We keep losing office fit-outs because we have no 27-inch desktop monitor that people can adjust to suit themselves. I want one with its own stand: at least 110 mm of height travel, tilt from 4 degrees forward to 15 back, 40 degrees of turn each way, and portrait as well. One hand should do it, with no more than 25 N for height, and it has to stay where it's put. It mustn't tip on a 10 degree slope, even fully raised. People will carry it between desks, so it can't spring up in their arms.

Purchasing has a contract for bare 27-inch glass: 610 x 349 x 1.5 mm, picture 597 x 336, driver films along the top edge, no light of its own. The whole picture must show, with no more than 25 mm of frame around it. Keep the screen part under 70 mm deep, the base under 280 mm across and the lot under 8.5 kg. It takes an ordinary mains cord (C14 inlet, 230 V) with no brick on the floor, and two HDMI cables. Mains parts stay at least 5 mm from low-voltage circuits. Customers with desk arms need the usual 100 x 100 mm M4 mount. There should be a few simple keys for the menu, out of sight from the front. Think of dusty offices at 15 to 30 C.

We'll sell about 100,000 a year, and I need it to leave the factory for 125 euros, glass included. We mould plastics and press sheet metal. There's one assembly line on one shift, and we have no welding, so don't count on either changing.

The designer's answer:

**What a hand and a slope do to it**

1. *Loads.* I budget 4.5 kg for the head and 8.0 kg in all. The head's centre of mass lies about 72 mm in front of the tilt axis, so the hinge carries 44 N x 0.072 m = 3.2 N m. With the hinge parts, the lift carries about 50 N. Fully raised, the whole balances about 10 mm forward of the base's centre and 285 mm up.

2. *Base size.* On a 10 degree slope, feet reaching 285 x tan 10 + 10 = 60 mm would do. The hand asks for more. Tolerances and hanging cords can put the head 1.1 N m out of balance, so tilting it forward against 1.4 N m of friction takes up to (1.4 + 1.1) / 0.189 = 13.2 N at its top edge, 580 mm up, and the base must not lift first. That needs 10 + 13.2 x 580 / 79 = 107 mm. A 246 mm base with the column 13 mm further forward would lift at 75 x 90 / 580, or less than 12 N. Ten feet on a 124 mm radius reach at least 122 mm in every direction, under a 272 mm base. It then lifts at 79 x (122 - 10) / 580 = 15 N.

**Light and power within 70 mm**

3. *Light from the lower edge.* LEDs behind the glass need about 20 mm of air to blend. In place of a 3 mm light guide, that makes the 60 mm head 77 mm deep. So 56 LEDs shine into the bottom edge of an acrylic guide, whose printed dots send the light forward. The guide stands on two corner feet that hold its lit edge 1.6 mm above the LED board. Rubber cushions at the top and sides take its growth.

4. *Heat.* The four strings draw 4 x 0.1 A x 42 V = 17 W, of which about 11 W becomes heat. The LED board is therefore taped to the wall of a 1 mm aluminium tray, which spreads the heat.

5. *Holding the glass.* A polycarbonate frame snaps over the tray. Foam tape 0.5 mm thick joins glass to frame and shears as the frame grows. A 0.4 mm steel rim presses a foam dust seal on the front, in line with the tape.

6. *Mains inside.* A bought open-frame supply costs less than developing our own. It stands 25 mm high on 8 mm standoffs, which leaves 6 mm to the tray in a chassis 39 mm deep. Supply and main board lie 62 mm apart. The chassis is folded galvanised steel with clinched nuts, since we can't weld. It also carries the M4 mount, and four studs join it to the tray, which they also earth.

7. *Housing.* Eighteen snaps close the rear cover on the bezel, and a tongue round the seam takes the shear. Six keys sit at the back, behind the right-hand bar, with small marks on the front.

**A lift that neither sinks nor climbs**

8. *Springs.* I estimate 15 N of sliding friction, so a 25 N limit leaves 10 N either way for the spring to vary. Over 110 mm, an ordinary extension spring could have only 20 / 110 = 0.18 N/mm. It would be stretched 330 mm with the head down, which is all the room there is, before its own length. Two constant-force springs of 25.5 N pull 51 N throughout.

9. *Slide.* The carriage runs in a rolled steel channel on two acetal pads 150 mm long, backed by silicone blocks. A ball rail would cost more and would lack the friction that holds the height. The pads need PTFE silicone grease; dry, they drag too much.

10. *Carrying.* A pin pushed in above the lowered carriage holds it down. With the head off, the carriage rises into a groove in the pin, so the pin can't be pulled until a hand presses the carriage down.

**Tilt, portrait and turn**

11. *Tilt.* Friction alone would have to exceed 3.2 N m, and pushing the head back would then take 6.4 / 0.189 = 34 N at the top edge. The stand tips back at 18 N. So a torsion spring carries the head: 3.2 mm wire, seven turns, 20 mm mean diameter, about 41 N mm a degree. Two disc springs press one ear of the bracket between bronze washers: 710 N x 0.12 x 8 mm x 2 faces = 1.4 N m. The washers' straight feet key them to the yoke, so the nut stays at rest.

12. *Pivot.* A dished steel plate turns between two more bronze washers, and a screw head in a slot stops it at level and at 90 degrees. Two hooks on the plate carry the head while its four screws go in.

13. *Swivel.* The stand turns on an acetal ring over a steel disc that stays on the desk. Another screw head in a slot ends the travel at 45 degrees each way.

**How the pieces are made**

At 100,000 a year, moulds and progressive dies pay for themselves. What we can't mould or press is made to our drawings by outside shops.

- Housing, covers, collar, clip and keys: moulded ABS, flame-retardant for bezel and rear cover. They need even walls and draft.
- Frame and light pipe: moulded polycarbonate. Pads, drums and glide ring: moulded acetal.
- Tray, rim and chassis: progressive dies, with open corners.
- Carriage, tilt bracket, mounting plate and base plate: pressed S355 steel, with collars drawn where screws need more thread. The channel is roll-formed.
- Yoke and column foot: die-cast aluminium, drilled and tapped, because bosses, ribs and flat seats meet in one piece.
- Shaft and studs: cold-headed. Torsion spring and lock pin: bent wire. Friction washers: blanked bronze. Swivel disc: blanked galvanised steel.
- Circuit boards: etched, then placed and reflowed.
- Films, foam and rubber: steel-rule dies. Foam goes in as straight strips, since a ring would waste its middle.
- Light guide: routed from sheet, then printed.
- Bought: glass, supply, inlet, switches, constant-force springs, disc springs, captive thumb screw, feet, grommets, nylon spacers, O-ring and standard fasteners.

**Assembly**

One shift gives about 2,000 hours a year, so a monitor must leave every 72 seconds. Groups are built beside the line.

1. In clean air: tray, LED board, reflector, cushions, guide, films, frame, tape, glass centred by a jig, rim.
2. Chassis with inlet, earth lead, supply and main board.
3. Light pipe and module into bezel, chassis onto its studs. Keys and key board into the rear cover, which is then snapped on.
4. Hinge on a bench jig that holds the spring wound; set both friction torques.
5. Grease the channel; fit carriage, springs, foot, front cover, hinge, rear cover, lock pin and cable clip.
6. Build the base, lay in the collar and fix the column with the thumb screw.
7. Hang the head and screw it fast. Test picture, earth and insulation.

**Check against the brief**

- Height travel: met in landscape, 130 mm. In portrait, with the screen upright, it can come down only about 27 mm (372 - 320 - 25) before it meets the base.
- Height force: to be tested. I estimate 16 N down and 14 N up, greased. The same friction should hold the height, since spring and weight differ by only about 1 N.
- Tilt: met, -5 to +20 degrees. Staying put: missed. At most 0.6 N m is out of balance against 1.4. With tolerances and hanging cords it may reach about 1.1, and the head may settle by up to 3 degrees in the washers' play; to be tested. The washers must be keyed without that play; how closely they can be blanked has to be worked out.
- Turn: met, 45 degrees each way.
- One hand: to be tested. Tilting takes up to 13 N, and the pivot about 1.7 / 0.32 = 5 N at the end of the screen. What the swivel takes, and whether the feet then hold the disc still, has to be worked out.
- Portrait: met, but only with the head raised and tilted back. Its corners sweep about 370 mm round an axis 372 mm up.
- 10 degree slope: met by calculation, atan(112 / 285) = 21 degrees. Tilting the head forward takes up to 13 N and the base lifts at 15 N, so the margin between them is only about 2 N. Above 15 x 0.189 - 1.1 = 1.7 N m of friction the base lifts first, so the tolerance of the friction setting has to be worked out.
- Carrying: missed without the pin, met with it fully in. With the head off, an unlocked carriage must be led up by hand; let go, it hits its stop with an estimated 3.7 J, more than the stop bears. The manual says: "Lower the screen and push the pin fully in before you take the screen off. Never let go of an unlocked carriage; lead it up by hand." But a hand can still be struck: a damper must slow the rise, also for anyone who forgets the pin. Its size and place have to be worked out, and its drag has to be tested against the 25 N.
- Whole picture: missed, even with a jig that centres the glass in its frame within 0.25 mm; without one it can sit 1 mm off, and more toward the top, where the frame has no fence. The window clears the picture by 1 mm a side, and the module's play in the bezel can take 0.75 mm of that. Assembly step 1 includes the jig. Jig and play use up the whole 1 mm, so the window has to be wider by the tolerances of glass and mouldings; how much that is has to be worked out.
- Frame: met, 21.5 mm at most. Head depth: met, 60.3 mm over the key marks.
- Base: met, 272 mm; the drawn-back pin overhangs it by 6 mm.
- Mass: not shown. The 8.0 kg is my budget, with no ballast, and leaves 0.5 kg for errors and the damper. The parts' masses have to be added up and a sample weighed.
- Mains spacing: met between the boards, 62 mm against 5; inside the supply its maker must prove it.
- Desk arms: met for mounting plates up to 118 mm square with 8 mm corners, the size of the recess.
- Mains cord, hidden keys: met, with a C14 inlet in the chassis and the keys on the back. HDMI: not shown. The chassis has two windows for the sockets, but the main board is drawn bare and still needs them. Pin-outs and the backlight's current limit must be confirmed from data sheets before boards are ordered.
- Dust and 30 C rooms: to be tested. I expect LEDs near 60 C in a 25 C room, so near 65 C at 30 C.
- No welding: met. Line pace: to be tested.
- 125 euros: not costed; parts, glass and labour have to be priced before release. The bought supply, the plain slide, the snaps and the foam strips serve it; the damper and the wide base add to it.

I still have to draw the damper, the closer washers, the wider window and the HDMI sockets; the model below shows none of them. I won't release it without all four.

design.py (build123d, millimetres) builds the pieces and their assembly, and ends with product, the parts list, where each made piece names the folder of its shop programs. Its other words: bodies: what moves as one, the first standing still; joins: how the copies of a body hold; joints: a tree, each at 0 in the pose drawn; after: joints that move first; holds_by: the pair that keeps a setting, or hand, or load; stops: copies that meet at the end of a range; followers: pushed along until they touch; springs: their two ends; cables: drawn only; order: each copy with the way it comes from, and how far; show: about six seconds of the product at work; comes_out: pulls right out; limbs: a latch, tab or flap that bends as part of its piece; yearly: how many are made in a year; spec: the ratings, loads, sizes and flows of such a product; turn: leaves its place by turning. Part 1 of 3:

FILE: design.py
"""27-inch edge-lit LCD monitor on a stand that lifts, tilts, pivots and swivels.

Head and column pieces are drawn as seen from behind: y up, z toward the rear.
Sheet pieces lie with their flat on z = 0. Base pieces stand upright.
"""
from math import cos, hypot, radians, sin, tan

from build123d import *


# Housing
HEAD_W, HEAD_H, HEAD_R = 640, 378, 4.5
WINDOW_W, WINDOW_H, WINDOW_BEVEL = 599, 338, 2
CHIN_H, CHIN_D = 5, 2.2  # bevel along the lower edge
WALL, DRAFT, RIB = 2.4, 1.5, 1.2
DECK_Z, PLATEAU_Z, EDGE_R = 28, 60, 4  # depth at the edge and in the middle
HUMP_FOOT, HUMP_TOP = (540, 316, 50), (320, 204, 24)
PORT_W, PORT_Y, PORT_Z = 270, -84, 20.6  # recess for the plugs
VENT_W, VENT_PITCH, VENT_COUNT = 2.5, 8, 33
TAB_XS, TAB_YS = (-250, -160, -55, 55, 160, 250), (-135, -45, 45, 135)
TAB_W, TAB_T, TAB_GAP, CATCH_W, CATCH_Z, CATCH_PLAY, BARB = 14, 1.5, 0.3, 7, 20, 0.25, 1.15  # the barbs catch by 0.8
LIP_T, LIP_H, LIP_PLAY = 1.1, 1.5, 0.1  # a tongue all round the seam keeps the barbs in their tabs
RIB_XS, RIB_YS, RIB_PLAY = (-290, -195, 195, 290), (0,), 0.6
VESA, VESA_PLATE, RECESS_PLAY = 100, 118, 0.3  # VESA MIS-D 100, M4
HOOK_XS, HOOK_W, HOOK_L = (-30, 30), 14, 5  # the head hangs on these until its screws are in
CHASSIS_PEGS, PIVOT_RELIEF_D = [(0, -40), (0, 40)], 24

# Keys
KEY_PITCH, LAMP_X, LAMP_Y, LAMP_D = 18, -314.3, -154, 2.5
KEY_YS = [LAMP_Y + k * KEY_PITCH for k in range(6)]
KEY_X, SPINE_X, SPINE_W, CAP_L, CAP_W, ARM_T = -306, -288, 8, 10, 6, 1.2
KEY_SCREW_YS = [y + KEY_PITCH / 2 for y in KEY_YS[::2]]
KEY_BOARD_L, KEY_BOARD_W, KEY_BOARD_AT, KEY_BOARD_Z, KEY_SOCKET = 116, 32, (-299.4, -109), 16.4, (11.5, 52)
BOARD_T, SWITCH_H, KEY_PLAY, KEY_TRAVEL, KEY_ANGLE = 1.6, 5, 0.25, 0.25, 2.05

# Display module, front to back
RIM_W, RIM_H, RIM_T, RIM_DEPTH, RIM_WINDOW = 623.5, 363.5, 0.4, 10.6, (602, 341, 1)
GASKET_L, SIDE_GASKET_L, GASKET_W, GASKET_T, GASKET_SQUEEZE = 609, 342, 3, 1, 0.3
CELL_W, CELL_H, CELL_T = 610, 349, 1.5
TAPE_T = 0.5  # foam tape between glass and frame, in line with the gasket
FRAME_W, FRAME_H, FRAME_T, FRAME_SKIRT = 622.4, 362.4, 1.5, 4
DRIVER_W, DRIVER_PITCH, DRIVER_COUNT, DRIVER_POCKET = 40, 96, 6, 0.5  # the cell's driver films
GUIDE_W, GUIDE_TOP, GUIDE_T, GUIDE_FOOT, GUIDE_FOOT_W = 608, 174, 3, 1.6, 4.5
DOT_PITCH, DOT_COVER, CUTTER_D = 1, (0.1, 0.55), 3  # the guide's dots cover so much of its back at the LEDs and at the top
TRAY_W, TRAY_H, TRAY_T = 619, 359, 1
FILM_T, FILM_LESS, FILM_EAR, FILM_EAR_PLAY = 0.2, 1.5, (10, 4), 0.4  # the films' edges keep 1 from each cushion
BEAD_L, BEAD_W, BEAD_H, BEAD_R, BEAD_PITCH = 168, 24, 1.8, 6, (186, 68)
BAR_L, BAR_W, BAR_T, BAR_PAD_PITCH = 608, 5, 0.8, 1.2
LED_STRINGS, STRING_LEDS, LED_PITCH = 4, 14, 10.6
CUSHION_L, CUSHION_T, CUSHION_R, CUSHION_XS = 20, 5, 0.5, (-200, 0, 200)
RIM_SNAPS, SNAP_W, CATCH_L = ((-192, 0, 192), (-90, 90)), 10, 11
TRAY_SNAPS, TRAY_SNAP_W, TRAY_CATCH_L = ([k * LED_PITCH for k in (-27, -9, 9, 27)], (-140, -40, 40, 140)), 5, 6  # they lie between the LEDs
LEAD_HOLE, LEAD_HOLE_D = (STRING_LEDS * LED_PITCH, -168), 10  # for the backlight leads
CORNER_GAP = 3  # flanges end so far short of each other's bends
CELL_Z = WALL + RIM_T + GASKET_T - GASKET_SQUEEZE
TAPE_Z = CELL_Z + CELL_T
LEDGE_Z = TAPE_Z + TAPE_T
TRAY_EDGE_Z = LEDGE_Z + FRAME_T
GUIDE_Z = TRAY_EDGE_Z + (BAR_W - GUIDE_T) / 2
SEAM_Z = GUIDE_Z + GUIDE_T + FILM_T + BEAD_H + TRAY_T  # the tray's back, and the seam of the housing
SKIRT_Z = TRAY_EDGE_Z + FRAME_SKIRT
BAR_Y = TRAY_T - TRAY_H / 2

# Chassis, in the frame of its floor
CHASSIS_W, CHASSIS_H, CHASSIS_DEPTH, CHASSIS_T, CHASSIS_FOOT = 280, 160, 39, 1, 18
STUD_X, STUD_Y, STUD_D, STUD_L, STUD_HOLE = 150, 40, 4, 8, 4.3  # four studs of the tray locate, hold and earth it
STANDOFF_H, SUPPLY_AT, SUPPLY_HOLES = 8, (-92, 14), (69.9, 44.5)
MAIN_L, MAIN_W, MAIN_AT, MAIN_HOLES = 120, 84, (68, -36), (110, 70)
HDMI_XS, HDMI_Z, HDMI_WINDOW = (54, 78), 13, (17, 8, 1)  # for HDMI type A sockets, which stand through the wall
INLET_X, INLET_Z, INLET_CUT, INLET_SCREWS = -92, 19, (27.5, 20, 1), 40  # IEC 60320 C14
EARTH_AT, LEAD_XS, LEAD_Z, RIBBON_HOLE_D, GROMMET_GROOVE = (-124, -32), (MAIN_AT[0], 110), 20, 22, 0.8
AIR_D, AIR_PITCH, LOW_AIR_D, LOW_AIR_PITCH, CLINCH_D, STANDOFF_D = 4, 10, 3, 7, 5.4, 4.2
M2_CLEAR, M3_CLEAR, M4_CLEAR, M5_CLEAR, BOARD_R, TAP_COLLAR = 2.5, 3.2, 4.5, 5.5, 2, 1.2
SUPPLY_PLUG, PANEL_PLUG, KEY_PLUG_AT, LIGHT_PLUG = (-53, 18), (-1.25, 35), (30, 37), (38, 36)  # on the main board
INSULATOR_L, INSULATOR_W, INSULATOR_T, CORNER_R = 90, 62, 0.5, 3
RECESS_Z = SEAM_Z + CHASSIS_DEPTH + WALL

# Base
BASE_D, RIM_LOW, RIM_TOP, CROWN, COVER_T = 272, 4, 13.7, 25.5, 2.2
FOOT_D, FOOT_H, FOOT_CIRCLE, FOOT_COUNT = 12, 5, 124, 10
DISC_D, DISC_T, RING_D, RING_W, RING_T, PLATE_D, PLATE_T = 264, 2, 218, 8, 3, 230, 3
BASE_SCREW_R, BASE_SCREW_ANGLES, SWIVEL_STOP_R, SWIVEL = 55, (0, 180, 235, 305), 76, 45
PLATE_Z = FOOT_H + DISC_T + RING_T
PLATE_TOP = PLATE_Z + PLATE_T

# Column; depths count from its front
COLUMN_Y, COLUMN_W, FRONT_BOW = 52, 80, 15
COLUMN_D, REAR_BOW, COLUMN_R, COLUMN_SEAM, COLUMN_TOP = 54, 18, 5, 25, 449
COLLAR_TOP, COLLAR_OUT = 33, 1.5
POCKET_Z = 17.5  # the collar's seat in the base
CLIP_Z, CLIP_H, CLIP_T, CLIP_MOUTH = 71, 22, 3.5, 53
CLIP_LOOP_W, CLIP_LOOP_D, BARB_LAND = 72, 74, 2.5
CHANNEL_W, CHANNEL_T, CHANNEL_FRONT, CHANNEL_BACK, CHANNEL_MOUTH, CHANNEL_TOP = 62, 1.5, 14, 36, 48, 444
COLUMN_SCREW_YS, COLUMN_RIB_YS = (80, 437), (60, 215, 350)
FOOT_SCREWS, UPRIGHT_TOP = [(x, y) for x in (-22, 22) for y in (42, 59)], 66
BOLT_V, PEG_X, PEG_D = 23, 24, 6
STROKE, AXIS_H = 130, 372  # raised fully
CARRIAGE_W, CARRIAGE_T, CARRIAGE_TOP, CARRIAGE_LOW, CARRIAGE_DEPTH = 46, 2, 26, -128, 19
STOP_TAB_W, STOP_TAB_Y, STOP_HEAD_D = 28, -135, 8.5
PAD_L, PAD_Y, PAD_PEG, PAD_SPRING_Y, PAD_PLAY, PAD_SQUEEZE = 150, -51, 63, 48, 0.3, 0.5
COIL_ID, COIL_OD, PLY_T, PLIES = 24, 27.4, 0.25, 2  # each spring is two strips wound together, on 96 x their thickness
STRIP_W, STRIP_X, STRIP_Y, COIL_Y, COIL_WINDOW = 16, 14, 14, 416, (49, 28, 2)
AXLE_D, AXLE_L, AXLE_HOLE, DRUM_D, DRUM_T, DRUM_FLANGE_Z = 5, 75, 5.3, 30, 1.4, 8.3
LOCK_D, LOCK_HOLE, LOCK_EYE_R, LOCK_EYE, LOCK_V, LOCK_TRAVEL = 5, 5.3, 8, 280, 26, 15  # the lock pin, drawn back
LOCK_LAND, LOCK_GROOVE_W, LOCK_CATCH = 2, 4, 0.8  # the carriage's edge rises into this groove, so the pin comes out only while the carriage is pressed down
LOCK_RING_ID, LOCK_RING_CORD, LOCK_RING_SEAT = 4.8, 1.5, (7.4, 2)  # an O-ring holds it in or back
STRIP_T = PLIES * PLY_T
LOCK_Y = AXIS_H + CARRIAGE_TOP - STROKE + LOCK_D / 2 + 0.5  # just above the lowered carriage
COIL_V = CHANNEL_FRONT + COIL_OD / 2 - STRIP_T
WEB_V = CHANNEL_BACK - CHANNEL_T
STOP_REACH = CUSHION_T + STOP_HEAD_D / 2
STOP_YS = (AXIS_H + STOP_TAB_Y + CARRIAGE_T + STOP_REACH, AXIS_H + STOP_TAB_Y - STROKE - STOP_REACH)

# Hinge, about the tilt axis
TILT = 10
TILT_MIN, TILT_MAX, AXIS_OUT = -5, 20, 22
YOKE_W, YOKE_H, YOKE_BASE_Z, YOKE_T, YOKE_SCREW_Y, NECK_W = 42, 50, 14, 6, 18, 20
BRACKET_T, BRACKET_REACH, EAR_H, TONGUE_W, HOOD_Y, HOOD_SCREW_Z = 3, 27, 32, 16, 23, 13
WASHER_T, TILT_WASHER_D, PIVOT_WASHER_D, PLAIN_WASHER_T = 1, 22, 26, 1.6
WASHER_FOOT, WASHER_FOOT_R = YOKE_BASE_Z - 0.1, 0.5  # the tilt washers reach back to the yoke's base
DISC_SPRING_T, DISC_SPRING_H = 0.9, 1.07  # 1.25 high when free; so tightened, each presses with 710 N
SHAFT_D, JOURNAL_D, SHAFT_HOLE, JOURNAL_HOLE, SHAFT_POCKET = 8, 12, 8.3, 12.3, (8.4, 3)
TAKE_UP = 0.5  # shoulders stand clear, so that the lock nuts set the friction
WIRE_D, COIL_D, COIL_TURNS, COIL_PITCH, SPRING_PRELOAD = 3.2, 20, 7, 3.4, 70
MOUNT_T, MOUNT_R, DISH_D, DISH_H, PIVOT_STOP_R = 2, 8, 54, 4, 19
PIVOT_MIN, PIVOT_MAX = 0, 90  # it stops level, in landscape and in portrait
EAR_X = YOKE_W / 2 + WASHER_T + BRACKET_T
WEB_Z = -BRACKET_REACH - BRACKET_T
MOUNT_Z = WEB_Z - WASHER_T - MOUNT_T - DISH_H
SPRING_TURNS = COIL_TURNS - TILT / 360
LEG_X = SPRING_TURNS * COIL_PITCH / 2
PIVOT_JOURNAL, PIVOT_SQUARE, PIVOT_THREAD = 2 * WASHER_T + MOUNT_T - TAKE_UP, BRACKET_T, 14.5
SWIVEL_JOURNAL, SWIVEL_SQUARE, SWIVEL_THREAD = WASHER_T + DISC_T + RING_T - TAKE_UP, 1.8, 11.5
SHAFT_SQUARE, SHAFT_L, SHAFT_THREAD = SHAFT_POCKET[1] - TAKE_UP, 62, 13

UP, DOWN = (Align.CENTER, Align.CENTER, Align.MIN), (Align.CENTER, Align.CENTER, Align.MAX)
FLIP = Rot(0, 180, 0)


def around(w, h, xs, ys):
    """Places on the four sides of a rectangle, each with its y pointing outward."""
    return ([Location((x, s * h / 2, 0), 90 - 90 * s) for s in (1, -1) for x in xs]
            + [Location((s * w / 2, y, 0), -90 * s) for s in (1, -1) for y in ys])


def grid(at, pitch, count=(2, 2)):
    return [(at[0] + p.position.X, at[1] + p.position.Y) for p in GridLocations(*pitch, *count).local_locations]


def polar(r, angle):
    return r * cos(radians(angle)), r * sin(radians(angle))


def block(l, w, z0, z1, draft=0, r=0, at=(0, 0)):
    """A block, l x w at z0, that narrows by its draft toward z1."""
    with BuildPart() as part:
        for z in (z0, z1):
            less = abs(z - z0) * tan(radians(draft))
            with BuildSketch(Plane.XY.offset(z)), Locations(at):
                RectangleRounded(l - 2 * less, w - 2 * less, r - less) if r else Rectangle(l - 2 * less, w - 2 * less)
        loft(ruled=True)
    return part.part


def post(d, z0, z1, draft=0.5):
    """A round post or core pin, d across at z0, that narrows by its draft toward z1."""
    with BuildPart() as part:
        with BuildSketch(Plane.XZ):
            Polygon((0, z0), (d / 2, z0), (d / 2 - abs(z1 - z0) * tan(radians(draft)), z1), (0, z1), align=None)
        revolve(axis=Axis.Z)
    return part.part


def wedge(width, *points):
    """A section in y and z, drawn out evenly to both sides."""
    with BuildPart() as part:
        with BuildSketch(Plane.YZ):
            Polygon(*points, align=None)
        extrude(amount=width / 2, both=True)
    return part.part


def bent(t, length, *points):
    """Sheet of thickness t along a centre line in x and z, bent to an inside radius of t."""
    with BuildPart() as part:
        with BuildSketch(Plane.XZ):
            with BuildLine() as line:
                FilletPolyline(*points, radius=1.5 * t)
                offset(line.wire(), t / 2, closed=False)
            make_face()
            for end, before in ((points[0], points[1]), (points[-1], points[-2])):  # square ends
                way = (Vector(end) - Vector(before)).normalized()
                with Locations(Vector(end) + way * t / 2):
                    Rectangle(t * (1 + abs(way.Y)), t * (1 + abs(way.X)), mode=Mode.SUBTRACT)
        extrude(amount=length / 2, both=True)
    return part.part


def trough(w, h, t, length):
    """A U of sheet, w x h outside."""
    x = (w - t) / 2
    return bent(t, length, (-x, h), (-x, t / 2), (x, t / 2), (x, h))


def flange_length(w, t):
    return w - 4 * t - 2 * CORNER_GAP


def pan(w, h, depth, t):
    """A floor with four flanges and open corners."""
    return trough(w, depth, t, flange_length(h, t)) + Rot(0, 0, 90) * trough(h, depth, t, flange_length(w, t))


def arc_slot(r, start, sweep, width):
    with BuildSketch() as slot:
        with BuildLine(mode=Mode.PRIVATE) as path:
            CenterArc((0, 0), r, start, sweep)
        SlotArc(path.wire(), width)
    return slot.sketch


# ---------------------------------------------------------------- housing

INNER_W, INNER_H = HEAD_W - 2 * WALL, HEAD_H - 2 * WALL
TABS = [p for p in around(INNER_W, INNER_H, TAB_XS, TAB_YS) if p.position.Y > 1 - INNER_H / 2 or abs(p.position.X) > PORT_W / 2]
LOOP = (CATCH_Z - 3.4, CATCH_Z + CATCH_PLAY)  # heights of a tab's window


def bezel_shape(inset):
    chin = -HEAD_H / 2
    with BuildPart() as shape:
        add(block(HEAD_W - 2 * inset, HEAD_H - 2 * inset, SEAM_Z, inset, DRAFT, HEAD_R - inset))
        fillet(shape.edges().group_by(Axis.Z)[0], 1.2 if inset == 0 else 0.5)
        add(wedge(2 * HEAD_W, (chin + CHIN_H, inset), (chin, inset + CHIN_D), (chin, inset)), mode=Mode.SUBTRACT)
    return shape.part


def seam_lip(play, z0, z1):
    """The rear cover's tongue, or with play its rebate in the bezel."""
    with BuildPart() as lip:
        with BuildSketch(Plane.XY.offset(z0)):
            for inset, mode in ((WALL - LIP_T - play, Mode.ADD), (WALL + play, Mode.SUBTRACT)):
                RectangleRounded(HEAD_W - 2 * inset, HEAD_H - 2 * inset, HEAD_R - inset, mode=mode)
        extrude(amount=z1 - z0)
    return lip.part


def seam_rebate():
    return seam_lip(LIP_PLAY, SEAM_Z - LIP_H - 2 * LIP_PLAY, SEAM_Z)


def loop_tab():
    with BuildPart() as tab:
        add(block(TAB_W + 0.4, 3, WALL - 0.4, SEAM_Z, 0.5, at=(0, -0.5)))
        add(block(TAB_W, TAB_T, SEAM_Z, CATCH_Z + 3, 0.5, at=(0, -TAB_GAP - TAB_T / 2)))
        add(block(CATCH_W + 1, 6, *LOOP), mode=Mode.SUBTRACT)
    return tab.part


def make_bezel():
    with BuildPart() as bezel:
        add(bezel_shape(0))
        add(bezel_shape(WALL), mode=Mode.SUBTRACT)
        add(block(WINDOW_W, WINDOW_H, 0, WALL, r=1), mode=Mode.SUBTRACT)
        add(block(WINDOW_W, WINDOW_H, WINDOW_BEVEL, 0, -45, r=1), mode=Mode.SUBTRACT)
        with Locations(*TABS):
            add(loop_tab())
        add(seam_rebate(), mode=Mode.SUBTRACT)
        with Locations(*around(RIM_W + 2 * RIB_PLAY, RIM_H + 2 * RIB_PLAY, RIB_XS, RIB_YS)):  # they lead the module in
            add(block(RIB + 0.1, 5.5, WALL - 0.4, 10, 0.5, at=(0, 2.75)))
            add(wedge(2 * RIB, (0, 6), (2.5, 10), (0, 10)), mode=Mode.SUBTRACT)
        with Locations(*[(LAMP_X, y) for y in KEY_YS[1:]]):  # pips mark the keys behind the edge
            add(post(2, 0, -0.3, 45))
        with Locations((LAMP_X, LAMP_Y)):
            add(post(LAMP_D, 0, WALL, 0), mode=Mode.SUBTRACT)
    return bezel.part


def rear_shape(inset):
    """The rear cover's outside, or a skin so far inside it."""
    with BuildPart() as shape:
        add(block(HEAD_W - 2 * inset, HEAD_H - 2 * inset, SEAM_Z, DECK_Z - inset, DRAFT, HEAD_R - inset))
        fillet(shape.edges().group_by(Axis.Z)[-1], EDGE_R - inset)
        for (w, h, r), z in ((HUMP_FOOT, DECK_Z), (HUMP_TOP, PLATEAU_Z)):
            with BuildSketch(Plane.XY.offset(z - inset)):
                RectangleRounded(w - inset / 2, h - inset / 2, r)
        loft(ruled=True)
        fillet(shape.edges().group_by(Axis.Z)[-1], 30 - inset)
        add(block(PORT_W + 2 * inset, 200 + 2 * inset, PORT_Z - inset, PLATEAU_Z + 1, -2, 3 + inset, (0, PORT_Y - 100)), mode=Mode.SUBTRACT)
        recess = VESA_PLATE + 2 * (RECESS_PLAY + inset)
        add(block(recess, recess, RECESS_Z - inset, PLATEAU_Z + 1, -5, MOUNT_R + inset), mode=Mode.SUBTRACT)
    return shape.part


def port_window():
    return block(PORT_W - 20, 5, SEAM_Z, PLATEAU_Z + 1, -1, at=(0, PORT_Y + 1))


def catch_window():
    return block(CATCH_W, 1.5, CATCH_Z, DECK_Z + 1, -1, at=(0, -0.85))


def hook_slots():
    return [block(HOOK_W + 2, HOOK_L + 1, RECESS_Z - WALL - 1, PLATEAU_Z - WALL, 3, at=(x, (VESA_PLATE + HOOK_L) / 2)) for x in HOOK_XS]

def make_rear_cover():
    deck = DECK_Z - WALL
    with BuildPart() as cover:
        add(rear_shape(0))
        add(rear_shape(WALL), mode=Mode.SUBTRACT)
        add(seam_lip(0, SEAM_Z - LIP_H, SEAM_Z))
        with Locations(*TABS):  # barbs, each under a window for its steel
            add(wedge(CATCH_W, (0.5, CATCH_Z - 3), (0, CATCH_Z - 3), (-BARB, CATCH_Z - 0.5), (-BARB, CATCH_Z), (0.5, CATCH_Z)))
            add(catch_window(), mode=Mode.SUBTRACT)
        with Locations(*around(INNER_W, INNER_H, RIB_XS, RIB_YS)):  # they bear on the module's back
            add(block(RIB, 12, SEAM_Z, deck + 0.3, -0.5, at=(0, -5.7)))
        with Locations(*[(*at, RECESS_Z - WALL) for at in CHASSIS_PEGS]):  # pointed pegs find the chassis and centre it
            add(post(STANDOFF_D - 0.2, 0, -1.2, 0))
            add(post(STANDOFF_D - 0.2, -1.2, -4.2, 20))
        add(hook_slots(), mode=Mode.SUBTRACT)
        with Locations(*[(SPINE_X, y) for y in KEY_SCREW_YS]):
            add(post(4.6, KEY_BOARD_Z + BOARD_T, deck + 0.3, -0.5))
            add(post(1.75, KEY_BOARD_Z + BOARD_T, deck, 0.5), mode=Mode.SUBTRACT)
        add(port_window(), mode=Mode.SUBTRACT)
        with BuildSketch(Plane.XY.offset(SEAM_Z)):
            with Locations((0, 130), (0, -125)), GridLocations(VENT_PITCH, 0, VENT_COUNT, 1):
                SlotOverall(32, VENT_W, rotation=90)
            with GridLocations(VESA, VESA, 2, 2):
                Circle(M5_CLEAR / 2)
            Circle(PIVOT_RELIEF_D / 2)
            with Locations(*[(KEY_X, y) for y in KEY_YS]):
                RectangleRounded(CAP_L + 0.8, CAP_W + 0.8, 2.4)
            with Locations((295, -150)):  # security slot, 7 x 3
                RectangleRounded(7, 3, 0.5)
        extrude(amount=PLATEAU_Z, mode=Mode.SUBTRACT)
    return cover.part

def make_key_strip():
    deck, board = DECK_Z - WALL, KEY_BOARD_Z + BOARD_T
    with BuildPart() as strip:
        with BuildSketch(Plane.XY.offset(deck)):
            with Locations((SPINE_X, KEY_BOARD_AT[1])):
                RectangleRounded(SPINE_W, 5 * KEY_PITCH + 8, 1)
            with Locations(*[((KEY_X + SPINE_X) / 2, y) for y in KEY_YS]):
                Rectangle(SPINE_X - KEY_X, 3.5)
        extrude(amount=-ARM_T)
        with Locations(*[(KEY_X, y) for y in KEY_YS]):
            add(block(CAP_L, CAP_W, deck - ARM_T, DECK_Z + 1, 1, 2))
            with Locations((-2.15, 0), (2.15, 0)):
                add(block(3.1, 3.4, deck - ARM_T, DECK_Z - 0.2, 1, 0.8), mode=Mode.SUBTRACT)
            add(block(1.2, 3, deck - ARM_T, board + SWITCH_H + KEY_PLAY, 1))
        with Locations(*[(SPINE_X, y) for y in KEY_SCREW_YS]):  # sleeves that the board clamps
            add(post(7.4, deck - ARM_T, board))
            add(post(5.05, deck, board), mode=Mode.SUBTRACT)
    return strip.part


def make_light_pipe():
    end = KEY_BOARD_Z - 0.3
    with BuildPart() as pipe:
        add(post(LAMP_D - 0.1, WALL, -0.3, 0))
        add(post(3.3, WALL, end))  # it straddles the lamp, shut in by the key board
        add(block(1.6, 4, end, end - 0.9, 2), mode=Mode.SUBTRACT)
    return pipe.part


# ---------------------------------------------------------------- display module

RIM_CATCH, TRAY_CATCH = (SKIRT_Z - WALL - 2.45, SKIRT_Z - WALL + 0.05), (SEAM_Z - SKIRT_Z + 0.4, SEAM_Z - SKIRT_Z + 2 + CATCH_PLAY)  # heights of the windows for the frame's barbs


def make_rim():
    with BuildPart() as rim:
        add(pan(RIM_W, RIM_H, RIM_DEPTH, RIM_T))
        with BuildSketch():
            RectangleRounded(*RIM_WINDOW)
        extrude(amount=RIM_T, mode=Mode.SUBTRACT)
        with Locations(*around(RIM_W, RIM_H, *RIM_SNAPS)):
            add(block(CATCH_L, 2, *RIM_CATCH), mode=Mode.SUBTRACT)
    return rim.part


def make_gasket():
    return block(GASKET_L, GASKET_W, 0, GASKET_T)


def make_side_gasket():
    return block(SIDE_GASKET_L, GASKET_W, 0, GASKET_T)


def make_foam_tape():  # it shears as the frame grows against the glass
    return block(GASKET_L, GASKET_W, 0, TAPE_T)


def make_side_foam_tape():
    return block(SIDE_GASKET_L, GASKET_W, 0, TAPE_T)


def make_lcd_cell():
    return block(CELL_W, CELL_H, CELL_Z, TAPE_Z)


def make_source_board():  # with its driver films, folded round the top edge
    glass, fold, z = CELL_H / 2, FRAME_H / 2 - DRIVER_POCKET + 0.05, TAPE_Z - 0.6
    with BuildPart() as board:
        add(block(540, 14, SEAM_Z, SEAM_Z + 1, at=(0, glass - 8)))
        with GridLocations(DRIVER_PITCH, 0, DRIVER_COUNT, 1):
            add(wedge(DRIVER_W, (glass, z), (fold + 0.2, z), (fold + 0.2, SEAM_Z + 0.6), (glass - 1, SEAM_Z + 0.6),
                      (glass - 1, SEAM_Z + 0.4), (fold, SEAM_Z + 0.4), (fold, z + 0.2), (glass, z + 0.2)))
    return board.part


FRAME_IN = (FRAME_W - 2 * FRAME_T, FRAME_H - 2 * FRAME_T)


def frame_window():
    return block(TRAY_SNAP_W, 1.4, SKIRT_Z - 2, LEDGE_Z - 0.1, -1, at=(0, -0.7))


def make_frame():
    with BuildPart() as frame:
        add(block(FRAME_W, FRAME_H, SKIRT_Z, LEDGE_Z, 1, 2))
        add(block(*FRAME_IN, SKIRT_Z, TRAY_EDGE_Z, 1, 0.5), mode=Mode.SUBTRACT)
        add(block(WINDOW_W + 2, WINDOW_H + 2, LEDGE_Z, TRAY_EDGE_Z, r=1), mode=Mode.SUBTRACT)
        with GridLocations(DRIVER_PITCH, 0, DRIVER_COUNT, 1):  # the driver films lie in pockets, below the lands that carry the rim
            add(block(DRIVER_W + 4, 2, SKIRT_Z, LEDGE_Z, -1, at=(0, FRAME_H / 2 - DRIVER_POCKET + 1)), mode=Mode.SUBTRACT)
        with BuildSketch(Plane.XY.offset(LEDGE_Z)):  # a fence round three sides of the glass; the rim can be pressed past its catches
            RectangleRounded(CELL_W + 4.4, CELL_H + 4.4, 1.7)
            RectangleRounded(CELL_W + 2, CELL_H + 2, 0.5, mode=Mode.SUBTRACT)
            with Locations((0, CELL_H / 2)):
                Rectangle(FRAME_W, 6, mode=Mode.SUBTRACT)
        extrude(amount=WALL + RIM_T + CATCH_PLAY - LEDGE_Z)
        with Locations(*around(*FRAME_IN, *TRAY_SNAPS)):
            add(wedge(TRAY_SNAP_W, (0.3, SKIRT_Z), (0, SKIRT_Z), (-0.8, SKIRT_Z - 1.6), (-0.8, SKIRT_Z - 2), (0.3, SKIRT_Z - 2)))
            add(frame_window(), mode=Mode.SUBTRACT)
        with Locations(*around(FRAME_W, FRAME_H, *RIM_SNAPS)):
            add(wedge(SNAP_W, (-0.3, SKIRT_Z), (0.8, SKIRT_Z), (0.8, SKIRT_Z - 0.5), (-0.3, SKIRT_Z - 2.7)))
    return frame.part


def guide_outline(less):
    """The guide and the films stand on their corners, too far from the last LEDs for a knock to reach them."""
    floor = BAR_Y + BAR_T
    with BuildSketch() as outline, Locations((0, floor)):
        Rectangle(GUIDE_W - 2 * less, GUIDE_TOP - less - floor, align=(Align.CENTER, Align.MIN))
        Rectangle(GUIDE_W - 2 * GUIDE_FOOT_W, 2 * GUIDE_FOOT, mode=Mode.SUBTRACT)
    return outline.sketch


def film_outline():
    """Ears beside the middle cushions locate a film, and leave it free to grow at its edges."""
    beside = (CUSHION_L + FILM_EAR[0]) / 2 + FILM_EAR_PLAY
    with BuildSketch() as outline:
        add(guide_outline(FILM_LESS))
        with Locations(*[(s * beside, GUIDE_TOP - FILM_LESS) for s in (1, -1)], *[Location((s * (GUIDE_W / 2 - FILM_LESS), -beside, 0), 90) for s in (1, -1)]):
            Rectangle(FILM_EAR[0], 2 * FILM_EAR[1])
    return outline.sketch


def make_film():
    with BuildPart() as film:
        extrude(film_outline(), FILM_T)
    return film.part


def make_light_guide():  # white dots, printed on its back at DOT_PITCH, scatter the light forward
    with BuildPart() as guide:
        with BuildSketch() as outline:
            add(guide_outline(0))
            fillet(outline.vertices().group_by(Axis.Y)[1], CUTTER_D / 2)
        extrude(amount=GUIDE_T)
    return guide.part


def make_cushion():
    return block(CUSHION_L, CUSHION_T, 0, CUSHION_T, r=CUSHION_R)


def make_led_bar():
    return block(BAR_L, BAR_W, 0, BAR_T)


BEADS, STUDS = grid((0, 0), BEAD_PITCH, (3, 5)), grid((0, 0), (2 * STUD_X, 2 * STUD_Y))


def make_tray():  # of aluminium, it spreads the LEDs' heat
    with BuildPart() as tray:
        add(pan(TRAY_W, TRAY_H, SEAM_Z - TRAY_EDGE_Z, TRAY_T))
        with Locations(*BEADS):
            add(block(BEAD_L, BEAD_W, TRAY_T + BEAD_H, TRAY_T, -45, BEAD_R))
            add(block(BEAD_L, BEAD_W, BEAD_H, 0, -45, BEAD_R), mode=Mode.SUBTRACT)
        with Locations(*around(TRAY_W, TRAY_H, *TRAY_SNAPS)):
            add(block(TRAY_CATCH_L, 3 * TRAY_T, *TRAY_CATCH), mode=Mode.SUBTRACT)
        with Locations(*STUDS):
            Hole(STUD_D / 2)
        with Locations(LEAD_HOLE):
            Hole(LEAD_HOLE_D / 2)
    return tray.part


# ---------------------------------------------------------------- electronics

SUPPLY_POSTS, MAIN_POSTS, VESA_HOLES = grid(SUPPLY_AT, SUPPLY_HOLES), grid(MAIN_AT, MAIN_HOLES), grid((0, 0), (VESA, VESA))
FLOOR_AIR = grid((-100, 58), (AIR_PITCH, AIR_PITCH), (7, 3)) + grid((100, 43), (AIR_PITCH, AIR_PITCH), (7, 6))
TOP_AIR = grid((-60, 20), (AIR_PITCH, AIR_PITCH), (14, 3))
LOW_AIR = grid((-15, 20), (LOW_AIR_PITCH, LOW_AIR_PITCH), (11, 4))
FLOOR_HOLES = [(CLINCH_D, VESA_HOLES + [EARTH_AT]), (STANDOFF_D, SUPPLY_POSTS + MAIN_POSTS + CHASSIS_PEGS), (AIR_D, FLOOR_AIR)]
WALL_OPENINGS = {  # round holes and windows of the lower and the upper wall
    -1: ([(LOW_AIR_D, LOW_AIR), (STANDOFF_D, grid((INLET_X, INLET_Z), (INLET_SCREWS, 0), (2, 1)))],
         [(INLET_CUT, [(INLET_X, INLET_Z)]), (HDMI_WINDOW, [(x, HDMI_Z) for x in HDMI_XS])]),
    1: ([(AIR_D, TOP_AIR), (RIBBON_HOLE_D, [(x, LEAD_Z) for x in LEAD_XS])], [])}


def make_chassis():
    t, x, top = CHASSIS_T, (CHASSIS_W - CHASSIS_T) / 2, CHASSIS_DEPTH - CHASSIS_T / 2
    toe = CHASSIS_W / 2 + CHASSIS_FOOT
    with BuildPart() as chassis:
        add(bent(t, flange_length(CHASSIS_H, t), (-toe, top), (-x, top), (-x, t / 2), (x, t / 2), (x, top), (toe, top)))
        add(trough(CHASSIS_H, CHASSIS_DEPTH, t, flange_length(CHASSIS_W, t)), rotation=(0, 0, 90))
        with BuildSketch():
            for d, places in FLOOR_HOLES:
                with Locations(*places):
                    Circle(d / 2)
        extrude(amount=t, mode=Mode.SUBTRACT)
        with Locations(*[(*at, CHASSIS_DEPTH) for at in STUDS]):
            Hole(STUD_HOLE / 2, t)
        for side, (holes, windows) in WALL_OPENINGS.items():
            with BuildSketch(Plane.XZ.offset(-side * CHASSIS_H / 2)):
                for d, places in holes:
                    with Locations(*places):
                        Circle(d / 2)
                for size, places in windows:
                    with Locations(*places):
                        RectangleRounded(*size)
            extrude(amount=side * t, mode=Mode.SUBTRACT)
    return chassis.part


def drilled_plate(l, w, t, r, holes, d):
    with BuildPart() as plate:
        with BuildSketch():
            RectangleRounded(l, w, r)
            with Locations(*holes):
                Circle(d / 2, mode=Mode.SUBTRACT)
        extrude(amount=t)
    return plate.part


def make_insulator():
    return drilled_plate(INSULATOR_L, INSULATOR_W, INSULATOR_T, CORNER_R, grid((0, 0), SUPPLY_HOLES), M4_CLEAR)


def make_main_board():
    return drilled_plate(MAIN_L, MAIN_W, BOARD_T, BOARD_R, grid((0, 0), MAIN_HOLES), M3_CLEAR)


KEY_BOARD_HOLES = [(SPINE_X - KEY_BOARD_AT[0], y - KEY_BOARD_AT[1]) for y in KEY_SCREW_YS]


def make_key_board():
    return drilled_plate(KEY_BOARD_W, KEY_BOARD_L, BOARD_T, BOARD_R, KEY_BOARD_HOLES, M2_CLEAR)


# ---------------------------------------------------------------- base

def column_section(grow=0, loop=False):
    """The column from above, x across and y rearward: two bows and two drafted sides. With loop: the room inside the cable clip."""
    side = [(COLUMN_W / 2, FRONT_BOW), (COLUMN_W / 2 + 0.2, COLUMN_SEAM), (COLUMN_W / 2, COLUMN_D - REAR_BOW)]
    with BuildSketch() as section:
        with BuildLine():
            if loop:
                side.append((CLIP_LOOP_W / 2, CLIP_LOOP_D))
            other = [(-x, y) for x, y in side]
            Polyline(*side), Polyline(*other)
            ThreePointArc(other[0], (0, 0), side[0])
            ThreePointArc(other[-1], (0, CLIP_LOOP_D + 5 if loop else COLUMN_D), side[-1])
        make_face()
        fillet(section.vertices().group_by(Axis.Y)[-1], 3 * COLUMN_R if loop else COLUMN_R)
        fillet(section.vertices().group_by(Axis.Y)[0], COLUMN_R)
        if grow:
            offset(amount=grow, kind=Kind.INTERSECTION)
    return section.sketch


def column_prism(grow, z0, z1, draft=0, loop=False):
    with BuildPart() as prism:
        for z in (z0, z1):
            with BuildSketch(Plane.XY.offset(z)):
                add(column_section(grow - abs(z - z0) * tan(radians(draft)), loop))
        loft(ruled=True)
    return prism.part


def base_shape(inset):
    r = BASE_D / 2 - inset
    with BuildPart() as shape:
        with BuildSketch(Plane.XZ) as profile:
            with BuildLine():
                Polyline((0, CROWN - inset), (0, RIM_LOW), (r, RIM_LOW), (r - 0.3, RIM_TOP - inset))
                TangentArc((0, CROWN - inset), (r - 0.3, RIM_TOP - inset), tangent=(1, 0))
            make_face()
            fillet(profile.vertices().sort_by(Axis.X)[-2], 0.8)
        revolve(axis=Axis.Z)
        with Locations((0, COLUMN_Y)):  # pocket for the collar
            add(column_prism(COLLAR_OUT + 0.5 + inset, POCKET_Z - inset, CROWN + 1, -1), mode=Mode.SUBTRACT)
    return shape.part


BASE_SCREWS = [polar(BASE_SCREW_R, a) for a in BASE_SCREW_ANGLES]
RING_PEGS = [polar((RING_D - RING_W) / 2, a) for a in (30, 150, 270)]
FOOT_PEGS = [(s * PEG_X, BOLT_V) for s in (-1, 1)]


def make_base_cover():
    with BuildPart() as cover:
        add(base_shape(0))
        add(base_shape(COVER_T), mode=Mode.SUBTRACT)
        with Locations(*BASE_SCREWS):
            add(post(5.8, PLATE_TOP, 22, -0.5))
            add(post(2.35, PLATE_TOP, 20.8), mode=Mode.SUBTRACT)
        with PolarLocations(PLATE_D / 2 - 9, 8, 22.5):  # ribs stand on the plate
            add(block(12, RIB, PLATE_TOP, 17, -1))
        with Locations((0, COLUMN_Y)):
            add(column_prism(-3, POCKET_Z - COVER_T, POCKET_Z), mode=Mode.SUBTRACT)
    return cover.part


BASE_PLATE_HOLES = [(3.4, BASE_SCREWS), (4.4, RING_PEGS), (PEG_D + 0.3, [(x, COLUMN_Y + v) for x, v in FOOT_PEGS])]
SWIVEL_STOP_TAP, BOLT_TAP = (5, [(0, -SWIVEL_STOP_R)]), (6, [(0, COLUMN_Y + BOLT_V)])  # the second thread keeps the column bolt captive


def tap_collar(d, t):
    """Drawn out of the sheet, it makes a tapped hole one diameter long."""
    return Pos(0, 0, t) * make_washer(d, d + t, TAP_COLLAR)


def make_base_plate():
    with BuildPart() as plate:
        with BuildSketch():
            Circle(PLATE_D / 2)
            Rectangle(SHAFT_HOLE, SHAFT_HOLE, mode=Mode.SUBTRACT)
            for d, places in BASE_PLATE_HOLES + [SWIVEL_STOP_TAP, BOLT_TAP]:
                with Locations(*places):
                    Circle(d / 2, mode=Mode.SUBTRACT)
        extrude(amount=PLATE_T)
        with Locations(*SWIVEL_STOP_TAP[1]):
            add(tap_collar(SWIVEL_STOP_TAP[0], PLATE_T))
    return plate.part


DISC_HOLES = [(JOURNAL_HOLE, [(0, 0)]), (9, BASE_SCREWS)]
DISC_SLOTS = [(COLUMN_Y + BOLT_V, 90 - SWIVEL, 2 * SWIVEL, 28), (SWIVEL_STOP_R, 270 - SWIVEL + 0.4, 2 * SWIVEL - 0.8, STOP_HEAD_D + 1)]  # column bolt, stop screw


def make_swivel_disc():  # the lock nut dishes it by 0.3, and so presses the glide ring with about 60 N more
    with BuildPart() as disc:
        with BuildSketch():
            Circle(DISC_D / 2)
            for slot in DISC_SLOTS:
                add(arc_slot(*slot), mode=Mode.SUBTRACT)
            for d, places in DISC_HOLES:
                with Locations(*places):
                    Circle(d / 2, mode=Mode.SUBTRACT)
        extrude(amount=DISC_T)
    return disc.part


def make_glide_ring():
    with BuildPart() as ring:
        add(make_washer(RING_D - 2 * RING_W, RING_D, RING_T))
        with Locations(*RING_PEGS):
            add(post(4, RING_T, RING_T + 2.5, 1))
    return ring.part


def make_collar():
    with BuildPart() as collar:
        add(column_prism(COLLAR_OUT + 0.25, POCKET_Z, COLLAR_TOP, 1))
        fillet(collar.edges().group_by(Axis.Z)[-1], 0.6)
        add(column_prism(COLLAR_OUT + 0.25 - COVER_T, POCKET_Z, COLLAR_TOP - COVER_T, 1), mode=Mode.SUBTRACT)
        add(column_prism(-3, COLLAR_TOP - COVER_T, COLLAR_TOP), mode=Mode.SUBTRACT)
    return collar.part


FOOT_TAPS = [(Plane((x, WEB_V, z), z_dir=(0, 1, 0)), 4, 7) for x, z in FOOT_SCREWS] + [(Plane((0, BOLT_V, PLATE_TOP), z_dir=(0, 0, -1)), 6, COLLAR_TOP - PLATE_TOP)]

def foot_casting():
    under = COLLAR_TOP - 4
    with BuildPart() as foot:
        add(column_prism(-3.4, PLATE_TOP, COLLAR_TOP, 1.5))
        add(block(COLUMN_W - 7.4, 3 * COLUMN_D, PLATE_TOP, COLLAR_TOP, 1.5), mode=Mode.INTERSECT)  # flats for the gate
        with BuildPart(mode=Mode.SUBTRACT):
            add(block(62, 22, PLATE_TOP, under, 2.5, 5, (0, COLUMN_SEAM)))
            add(block(40, 38, PLATE_TOP, under, 2.5, 5, (0, COLUMN_SEAM + 1.5)))
            add(block(COLUMN_W, 3, PLATE_TOP, under, -2.5, at=(0, BOLT_V)), mode=Mode.SUBTRACT)
            add(block(3, COLUMN_D, PLATE_TOP, under, -2.5, at=(0, COLUMN_SEAM)), mode=Mode.SUBTRACT)
            with Locations((0, BOLT_V)):
                add(post(12, PLATE_TOP, under, -2.5), mode=Mode.SUBTRACT)
        with Locations(*FOOT_PEGS):
            add(post(PEG_D, PLATE_TOP - 2.5, under + 1, -0.6))
        add(block(56, 12, COLLAR_TOP, UPRIGHT_TOP, 1, at=(0, WEB_V - 0.5)))
        with GridLocations(22, 0, 2, 1):  # gussets
            add(block(4.5, 14, COLLAR_TOP, UPRIGHT_TOP - 6, 1.5, at=(0, WEB_V - 9)))
        add(block(COLUMN_W, 20, COLLAR_TOP, UPRIGHT_TOP, at=(0, WEB_V + 10)), mode=Mode.SUBTRACT)  # flat seat for the channel's web
    return foot.part


def make_column_foot():
    with BuildPart() as foot:
        add(foot_casting())
        for plane, d, depth in FOOT_TAPS:
            with Locations(plane):
                Hole(d / 2, depth)
    return foot.part


# ---------------------------------------------------------------- column

UPRIGHT = Plane((0, 0, 0), x_dir=(-1, 0, 0), z_dir=(0, 1, 0)).location  # from a view from behind to the room


def column_half(side, inset):
    """The solid column in front of its seam (side -1) or behind it (1), so far inside its skin."""
    top = COLUMN_TOP - inset
    with BuildPart() as half:
        add(UPRIGHT.inverse() * column_prism(-inset, COLLAR_TOP - inset, top))
        add(wedge(2 * COLUMN_W, (top, COLUMN_SEAM), (top - 2, COLUMN_SEAM + side * 40), (top + 1, COLUMN_SEAM + side * 40)), mode=Mode.SUBTRACT)
        split(bisect_by=Plane.XY.offset(COLUMN_SEAM), keep=Keep.TOP if side > 0 else Keep.BOTTOM)
    return half.part


def column_shell(side):
    with BuildPart() as shell:
        with Locations(*[(s * (CHANNEL_W / 2 + 4.1), y) for s in (-1, 1) for y in COLUMN_RIB_YS]):  # they centre it on the channel
            add(block(7.6, RIB, COLUMN_SEAM, COLUMN_SEAM + side * 20, -0.5))
        add(column_half(side, COVER_T / 2), mode=Mode.INTERSECT)
        add(column_half(side, 0) - column_half(side, COVER_T))
    return shell.part


def make_column_front():
    with BuildPart() as cover:
        add(column_shell(-1))
        with Locations(*[(0, y) for y in COLUMN_SCREW_YS]):
            add(post(8.4, WEB_V, 1.5, -0.5))
            add(post(3.5, WEB_V, 4), mode=Mode.SUBTRACT)
        add(block(NECK_W + 2, STROKE + 72, -1, 6, r=4, at=(0, AXIS_H - STROKE / 2)), mode=Mode.SUBTRACT)
    return cover.part


def screw_well():
    return post(9.4, CHANNEL_BACK + COVER_T, COLUMN_D + 1, -1)

def make_column_rear():
    with BuildPart() as cover:
        with BuildSketch(Plane((0, CLIP_Z, COLUMN_SEAM))):  # barbs keep the cable clip at its height
            with Locations((COLUMN_W / 2, CLIP_H / 2)):
                Polygon((-1.6, 0), (0.9, 0), (0.9, BARB_LAND), (-0.3, 7), (-1.6, 7), align=None)
            mirror(about=Plane.XZ)
            mirror(about=Plane.YZ)
        extrude(amount=8, taper=1.5)
        add(column_half(1, COVER_T / 2), mode=Mode.SUBTRACT)
        add(column_shell(1))
        with Locations(*[(0, y) for y in COLUMN_SCREW_YS]):
            add(post(13, CHANNEL_BACK, COLUMN_D - 1.2, -1))
            add(screw_well(), mode=Mode.SUBTRACT)
            add(post(4.5, CHANNEL_BACK, COLUMN_D, 0), mode=Mode.SUBTRACT)
        with Locations((0, LOCK_Y)):  # a sleeve guides the lock pin and shuts its O-ring in against the channel
            add(post(10, CHANNEL_BACK, COLUMN_D - 1.2))
            add(post(LOCK_HOLE, COLUMN_D + 1, CHANNEL_BACK, -0.5), mode=Mode.SUBTRACT)
            add(post(LOCK_RING_SEAT[0], CHANNEL_BACK, CHANNEL_BACK + LOCK_RING_SEAT[1], 0), mode=Mode.SUBTRACT)
    return cover.part


def make_cable_clip():
    half = CLIP_H / 2
    with BuildPart() as clip:
        add(column_prism(CLIP_T, 0, half, 0.8, loop=True))
        add(column_prism(0, 0, half, -0.8, loop=True), mode=Mode.SUBTRACT)
        with GridLocations(COLUMN_W - 8, 0, 2, 1):  # ribs bear on the column's back
            add(block(11, 2.6, 0, half, 0.8, at=(0, COLUMN_D - 9.5)))
        add(column_prism(0, 0, half + 1, -0.8), mode=Mode.SUBTRACT)
        with BuildSketch(Plane.XZ.offset(-FRONT_BOW)) as mouth:  # the jaws end in round corners
            Polygon((0, 0), (CLIP_MOUTH / 2, 0), (CLIP_MOUTH / 2 + 0.2, half + 0.1), (COLUMN_W, half + 0.1), (COLUMN_W, CLIP_H), (0, CLIP_H), align=None)
            fillet(mouth.vertices().sort_by_distance((CLIP_MOUTH / 2, half))[0], 4)
            mirror(about=Plane.YZ)
        extrude(amount=2 * FRONT_BOW, mode=Mode.SUBTRACT)
        mirror(about=Plane.XY)
    return clip.part


CHANNEL_L, CHANNEL_MID = CHANNEL_TOP - COLLAR_TOP, (CHANNEL_TOP + COLLAR_TOP) / 2
YOKE_SCREWS, STRIP_SCREWS = [(0, s * YOKE_SCREW_Y) for s in (1, -1)], [(s * STRIP_X, STRIP_Y) for s in (1, -1)]
CHANNEL_HOLES = [(M4_CLEAR, FOOT_SCREWS + [(0, y) for y in COLUMN_SCREW_YS]), (M5_CLEAR, [(0, y) for y in STOP_YS]), (LOCK_HOLE, [(0, LOCK_Y)]),
                 (11, [(x, AXIS_H + y) for x, y in YOKE_SCREWS])]  # the yoke's screws go in through the last two


def make_channel():
    t, x, top = CHANNEL_T, (CHANNEL_W - CHANNEL_T) / 2, CHANNEL_BACK - CHANNEL_FRONT - CHANNEL_T / 2
    with BuildPart() as channel:
        add(bent(t, CHANNEL_L, (-CHANNEL_MOUTH / 2, top), (-x, top), (-x, t / 2), (x, t / 2), (x, top), (CHANNEL_MOUTH / 2, top)))
        for d, places in CHANNEL_HOLES:
            with Locations((0, -CHANNEL_MID)), Locations(*places):
                Hole(d / 2, t)
        add(block(*COIL_WINDOW[:2], 0, t, r=COIL_WINDOW[2], at=(0, COIL_Y - CHANNEL_MID)), mode=Mode.SUBTRACT)
        with Locations(Plane((0, COIL_Y - CHANNEL_MID, CHANNEL_BACK - COIL_V), z_dir=(1, 0, 0))):
            Cylinder(AXLE_HOLE / 2, CHANNEL_W, mode=Mode.SUBTRACT)
    return channel.part


PAD_PEG_Z, PAD_PEG_YS, PAD_HOLE = (CHANNEL_BACK - CHANNEL_FRONT) / 2, (PAD_Y - PAD_PEG, PAD_Y + PAD_PEG), 4.3


def make_carriage():
    t = CARRIAGE_T
    with BuildPart() as carriage:
        with Locations((0, (CARRIAGE_TOP + CARRIAGE_LOW) / 2)):
            add(trough(CARRIAGE_W, CARRIAGE_DEPTH, t, CARRIAGE_TOP - CARRIAGE_LOW))
        add(bent(t, STOP_TAB_W, (CARRIAGE_LOW + 1, t / 2), (STOP_TAB_Y + t / 2, t / 2), (STOP_TAB_Y + t / 2, CARRIAGE_DEPTH)), rotation=(0, 0, 90))
        with Locations(*YOKE_SCREWS):
            Hole(M5_CLEAR / 2, t)
        with Locations(*STRIP_SCREWS):
            Hole(1.5, t)
            add(tap_collar(3, t))
        with Locations(*[Plane((0, y, PAD_PEG_Z), z_dir=(1, 0, 0)) for y in PAD_PEG_YS]):
            Cylinder(PAD_HOLE / 2, CARRIAGE_W, mode=Mode.SUBTRACT)
    return carriage.part


PAD_W, PAD_H = CHANNEL_BACK - CHANNEL_FRONT - 2 * CHANNEL_T - 2 * PAD_PLAY, (CHANNEL_W - CARRIAGE_W) / 2 - CHANNEL_T - PAD_PLAY


def make_slide_pad():  # two silicone blocks press it on the channel, which is greased with PTFE silicone grease
    with BuildPart() as pad:
        add(block(PAD_W, PAD_L, 0, PAD_H, 0.5, 2.5))
        fillet(pad.edges().group_by(Axis.Z)[-1], 1.6)
        with Locations(*[(0, y) for y in (-PAD_PEG - 6, -20, -10, 0, 10, 20, PAD_PEG + 6)]), GridLocations(8.4, 0, 2, 1):
            add(block(6.6, 8, 0, PAD_H - 1.6, 1, 0.8), mode=Mode.SUBTRACT)
        with GridLocations(0, 2 * PAD_PEG, 1, 2):
            add(post(4, 0, -3, 0))
        with GridLocations(0, PAD_PEG + 24, 1, 2):
            add(block(PAD_W - 3.2, PAD_PEG - 28, 0, CUSHION_T - PAD_SQUEEZE - PAD_PLAY, 1, 0.8), mode=Mode.SUBTRACT)
    return pad.part


def make_drum():  # half a spool: two of them cage a coil between their flanges
    z = DRUM_FLANGE_Z
    with BuildPart() as drum:
        add(post(COIL_ID - 0.3, z, 0.05))
        add(post(COIL_ID - 2 * DRUM_T, z, 0, -0.5), mode=Mode.SUBTRACT)
        add(post(AXLE_HOLE + 2 * DRUM_T + 0.3, z, 0.05))
        add(post(DRUM_D, z, z + DRUM_T, 0))
        add(post(AXLE_HOLE, z + DRUM_T, 0, -0.5), mode=Mode.SUBTRACT)
    return drum.part


def make_spring_coil():
    return make_washer(COIL_ID, COIL_OD, STRIP_W)


STRIP_OUT = COIL_Y - AXIS_H - STRIP_Y


def make_spring_strip():  # the length drawn off the coil
    with BuildPart() as strip:
        add(block(STRIP_W, STRIP_OUT + 3.5, 0, -STRIP_T, at=(0, (STRIP_OUT - 6.5) / 2)))
        Hole(1.6)
    return strip.part


LOCK_SHANK = COLUMN_D - LOCK_V + LOCK_TRAVEL + LOCK_EYE_R + LOCK_D / 2


def make_lock_pin():  # pushed in to its eye, it holds the lowered carriage down for carrying, or while the head is off
    with BuildPart() as pin:
        with BuildLine(Plane.YZ):
            Line((0, 0), (0, LOCK_SHANK))
            CenterArc((-LOCK_EYE_R, LOCK_SHANK), LOCK_EYE_R, 0, LOCK_EYE)
        with BuildSketch():
            Circle(LOCK_D / 2)
        sweep()
        chamfer(pin.faces().filter_by(GeomType.PLANE).edges(), 0.5)
        with BuildSketch(Plane.XZ), Locations((LOCK_D / 2, LOCK_LAND)):  # a square flank catches; the sloping one leads through the O-ring
            Polygon((-LOCK_CATCH, 0), (LOCK_CATCH, 0), (LOCK_CATCH, LOCK_GROOVE_W + 2 * LOCK_CATCH), (-LOCK_CATCH, LOCK_GROOVE_W), align=None)
        revolve(axis=Axis.Z, mode=Mode.SUBTRACT)
    return pin.part


# ---------------------------------------------------------------- hinge

NECK_END, YOKE_THREAD = AXIS_OUT + CHANNEL_FRONT, 13
LEG_HOLE = (-LEG_X, COIL_D / 2 - 0.05)


def shaft_pocket():
    side, depth = SHAFT_POCKET
    return block(2 * depth, side, -side / 2, side / 2, at=(-YOKE_W / 2, 0))


def yoke_casting():
    back = YOKE_BASE_Z + YOKE_T
    with BuildPart() as yoke:
        with BuildSketch(Plane.YZ):  # cheeks
            with BuildLine():
                nose = CenterArc((0, 0), 11, 195, 150)
                Polyline(nose @ 1, (17.5, YOKE_BASE_Z), (-17.5, YOKE_BASE_Z), nose @ 0)
            make_face()
        extrude(amount=YOKE_W / 2, both=True)
        add(block(YOKE_W - 2 * YOKE_T - 0.5, 60, YOKE_BASE_Z, -12, -2), mode=Mode.SUBTRACT)
        add(shaft_pocket(), mode=Mode.SUBTRACT)  # it keys the shaft
        add(block(2 * EAR_X + 3, YOKE_H, YOKE_BASE_Z, back, 2, 5))
        add(block(4, 2 * YOKE_SCREW_Y, NECK_END, back, -1.5))  # neck
        with Locations((0, -YOKE_SCREW_Y), (0, 0)):
            add(block(NECK_W - 1, 3.5, NECK_END, back, -1.5))
        with Locations(*YOKE_SCREWS):
            add(post(10.5, NECK_END, back, -1.5))
    return yoke.part


def make_yoke():
    with BuildPart() as yoke:
        add(yoke_casting())
        with Locations(*YOKE_SCREWS):
            add(post(4.2, NECK_END, YOKE_BASE_Z, 0), mode=Mode.SUBTRACT)
            add(post(5, NECK_END, NECK_END - YOKE_THREAD, 0), mode=Mode.SUBTRACT)
        with Locations(LEG_HOLE):
            add(post(WIRE_D + 0.1, YOKE_BASE_Z, YOKE_BASE_Z + YOKE_T, 0), mode=Mode.SUBTRACT)
        with Locations(Plane.YZ):
            Cylinder(SHAFT_HOLE / 2, YOKE_W, mode=Mode.SUBTRACT)
    return yoke.part


NOSE_R = 2
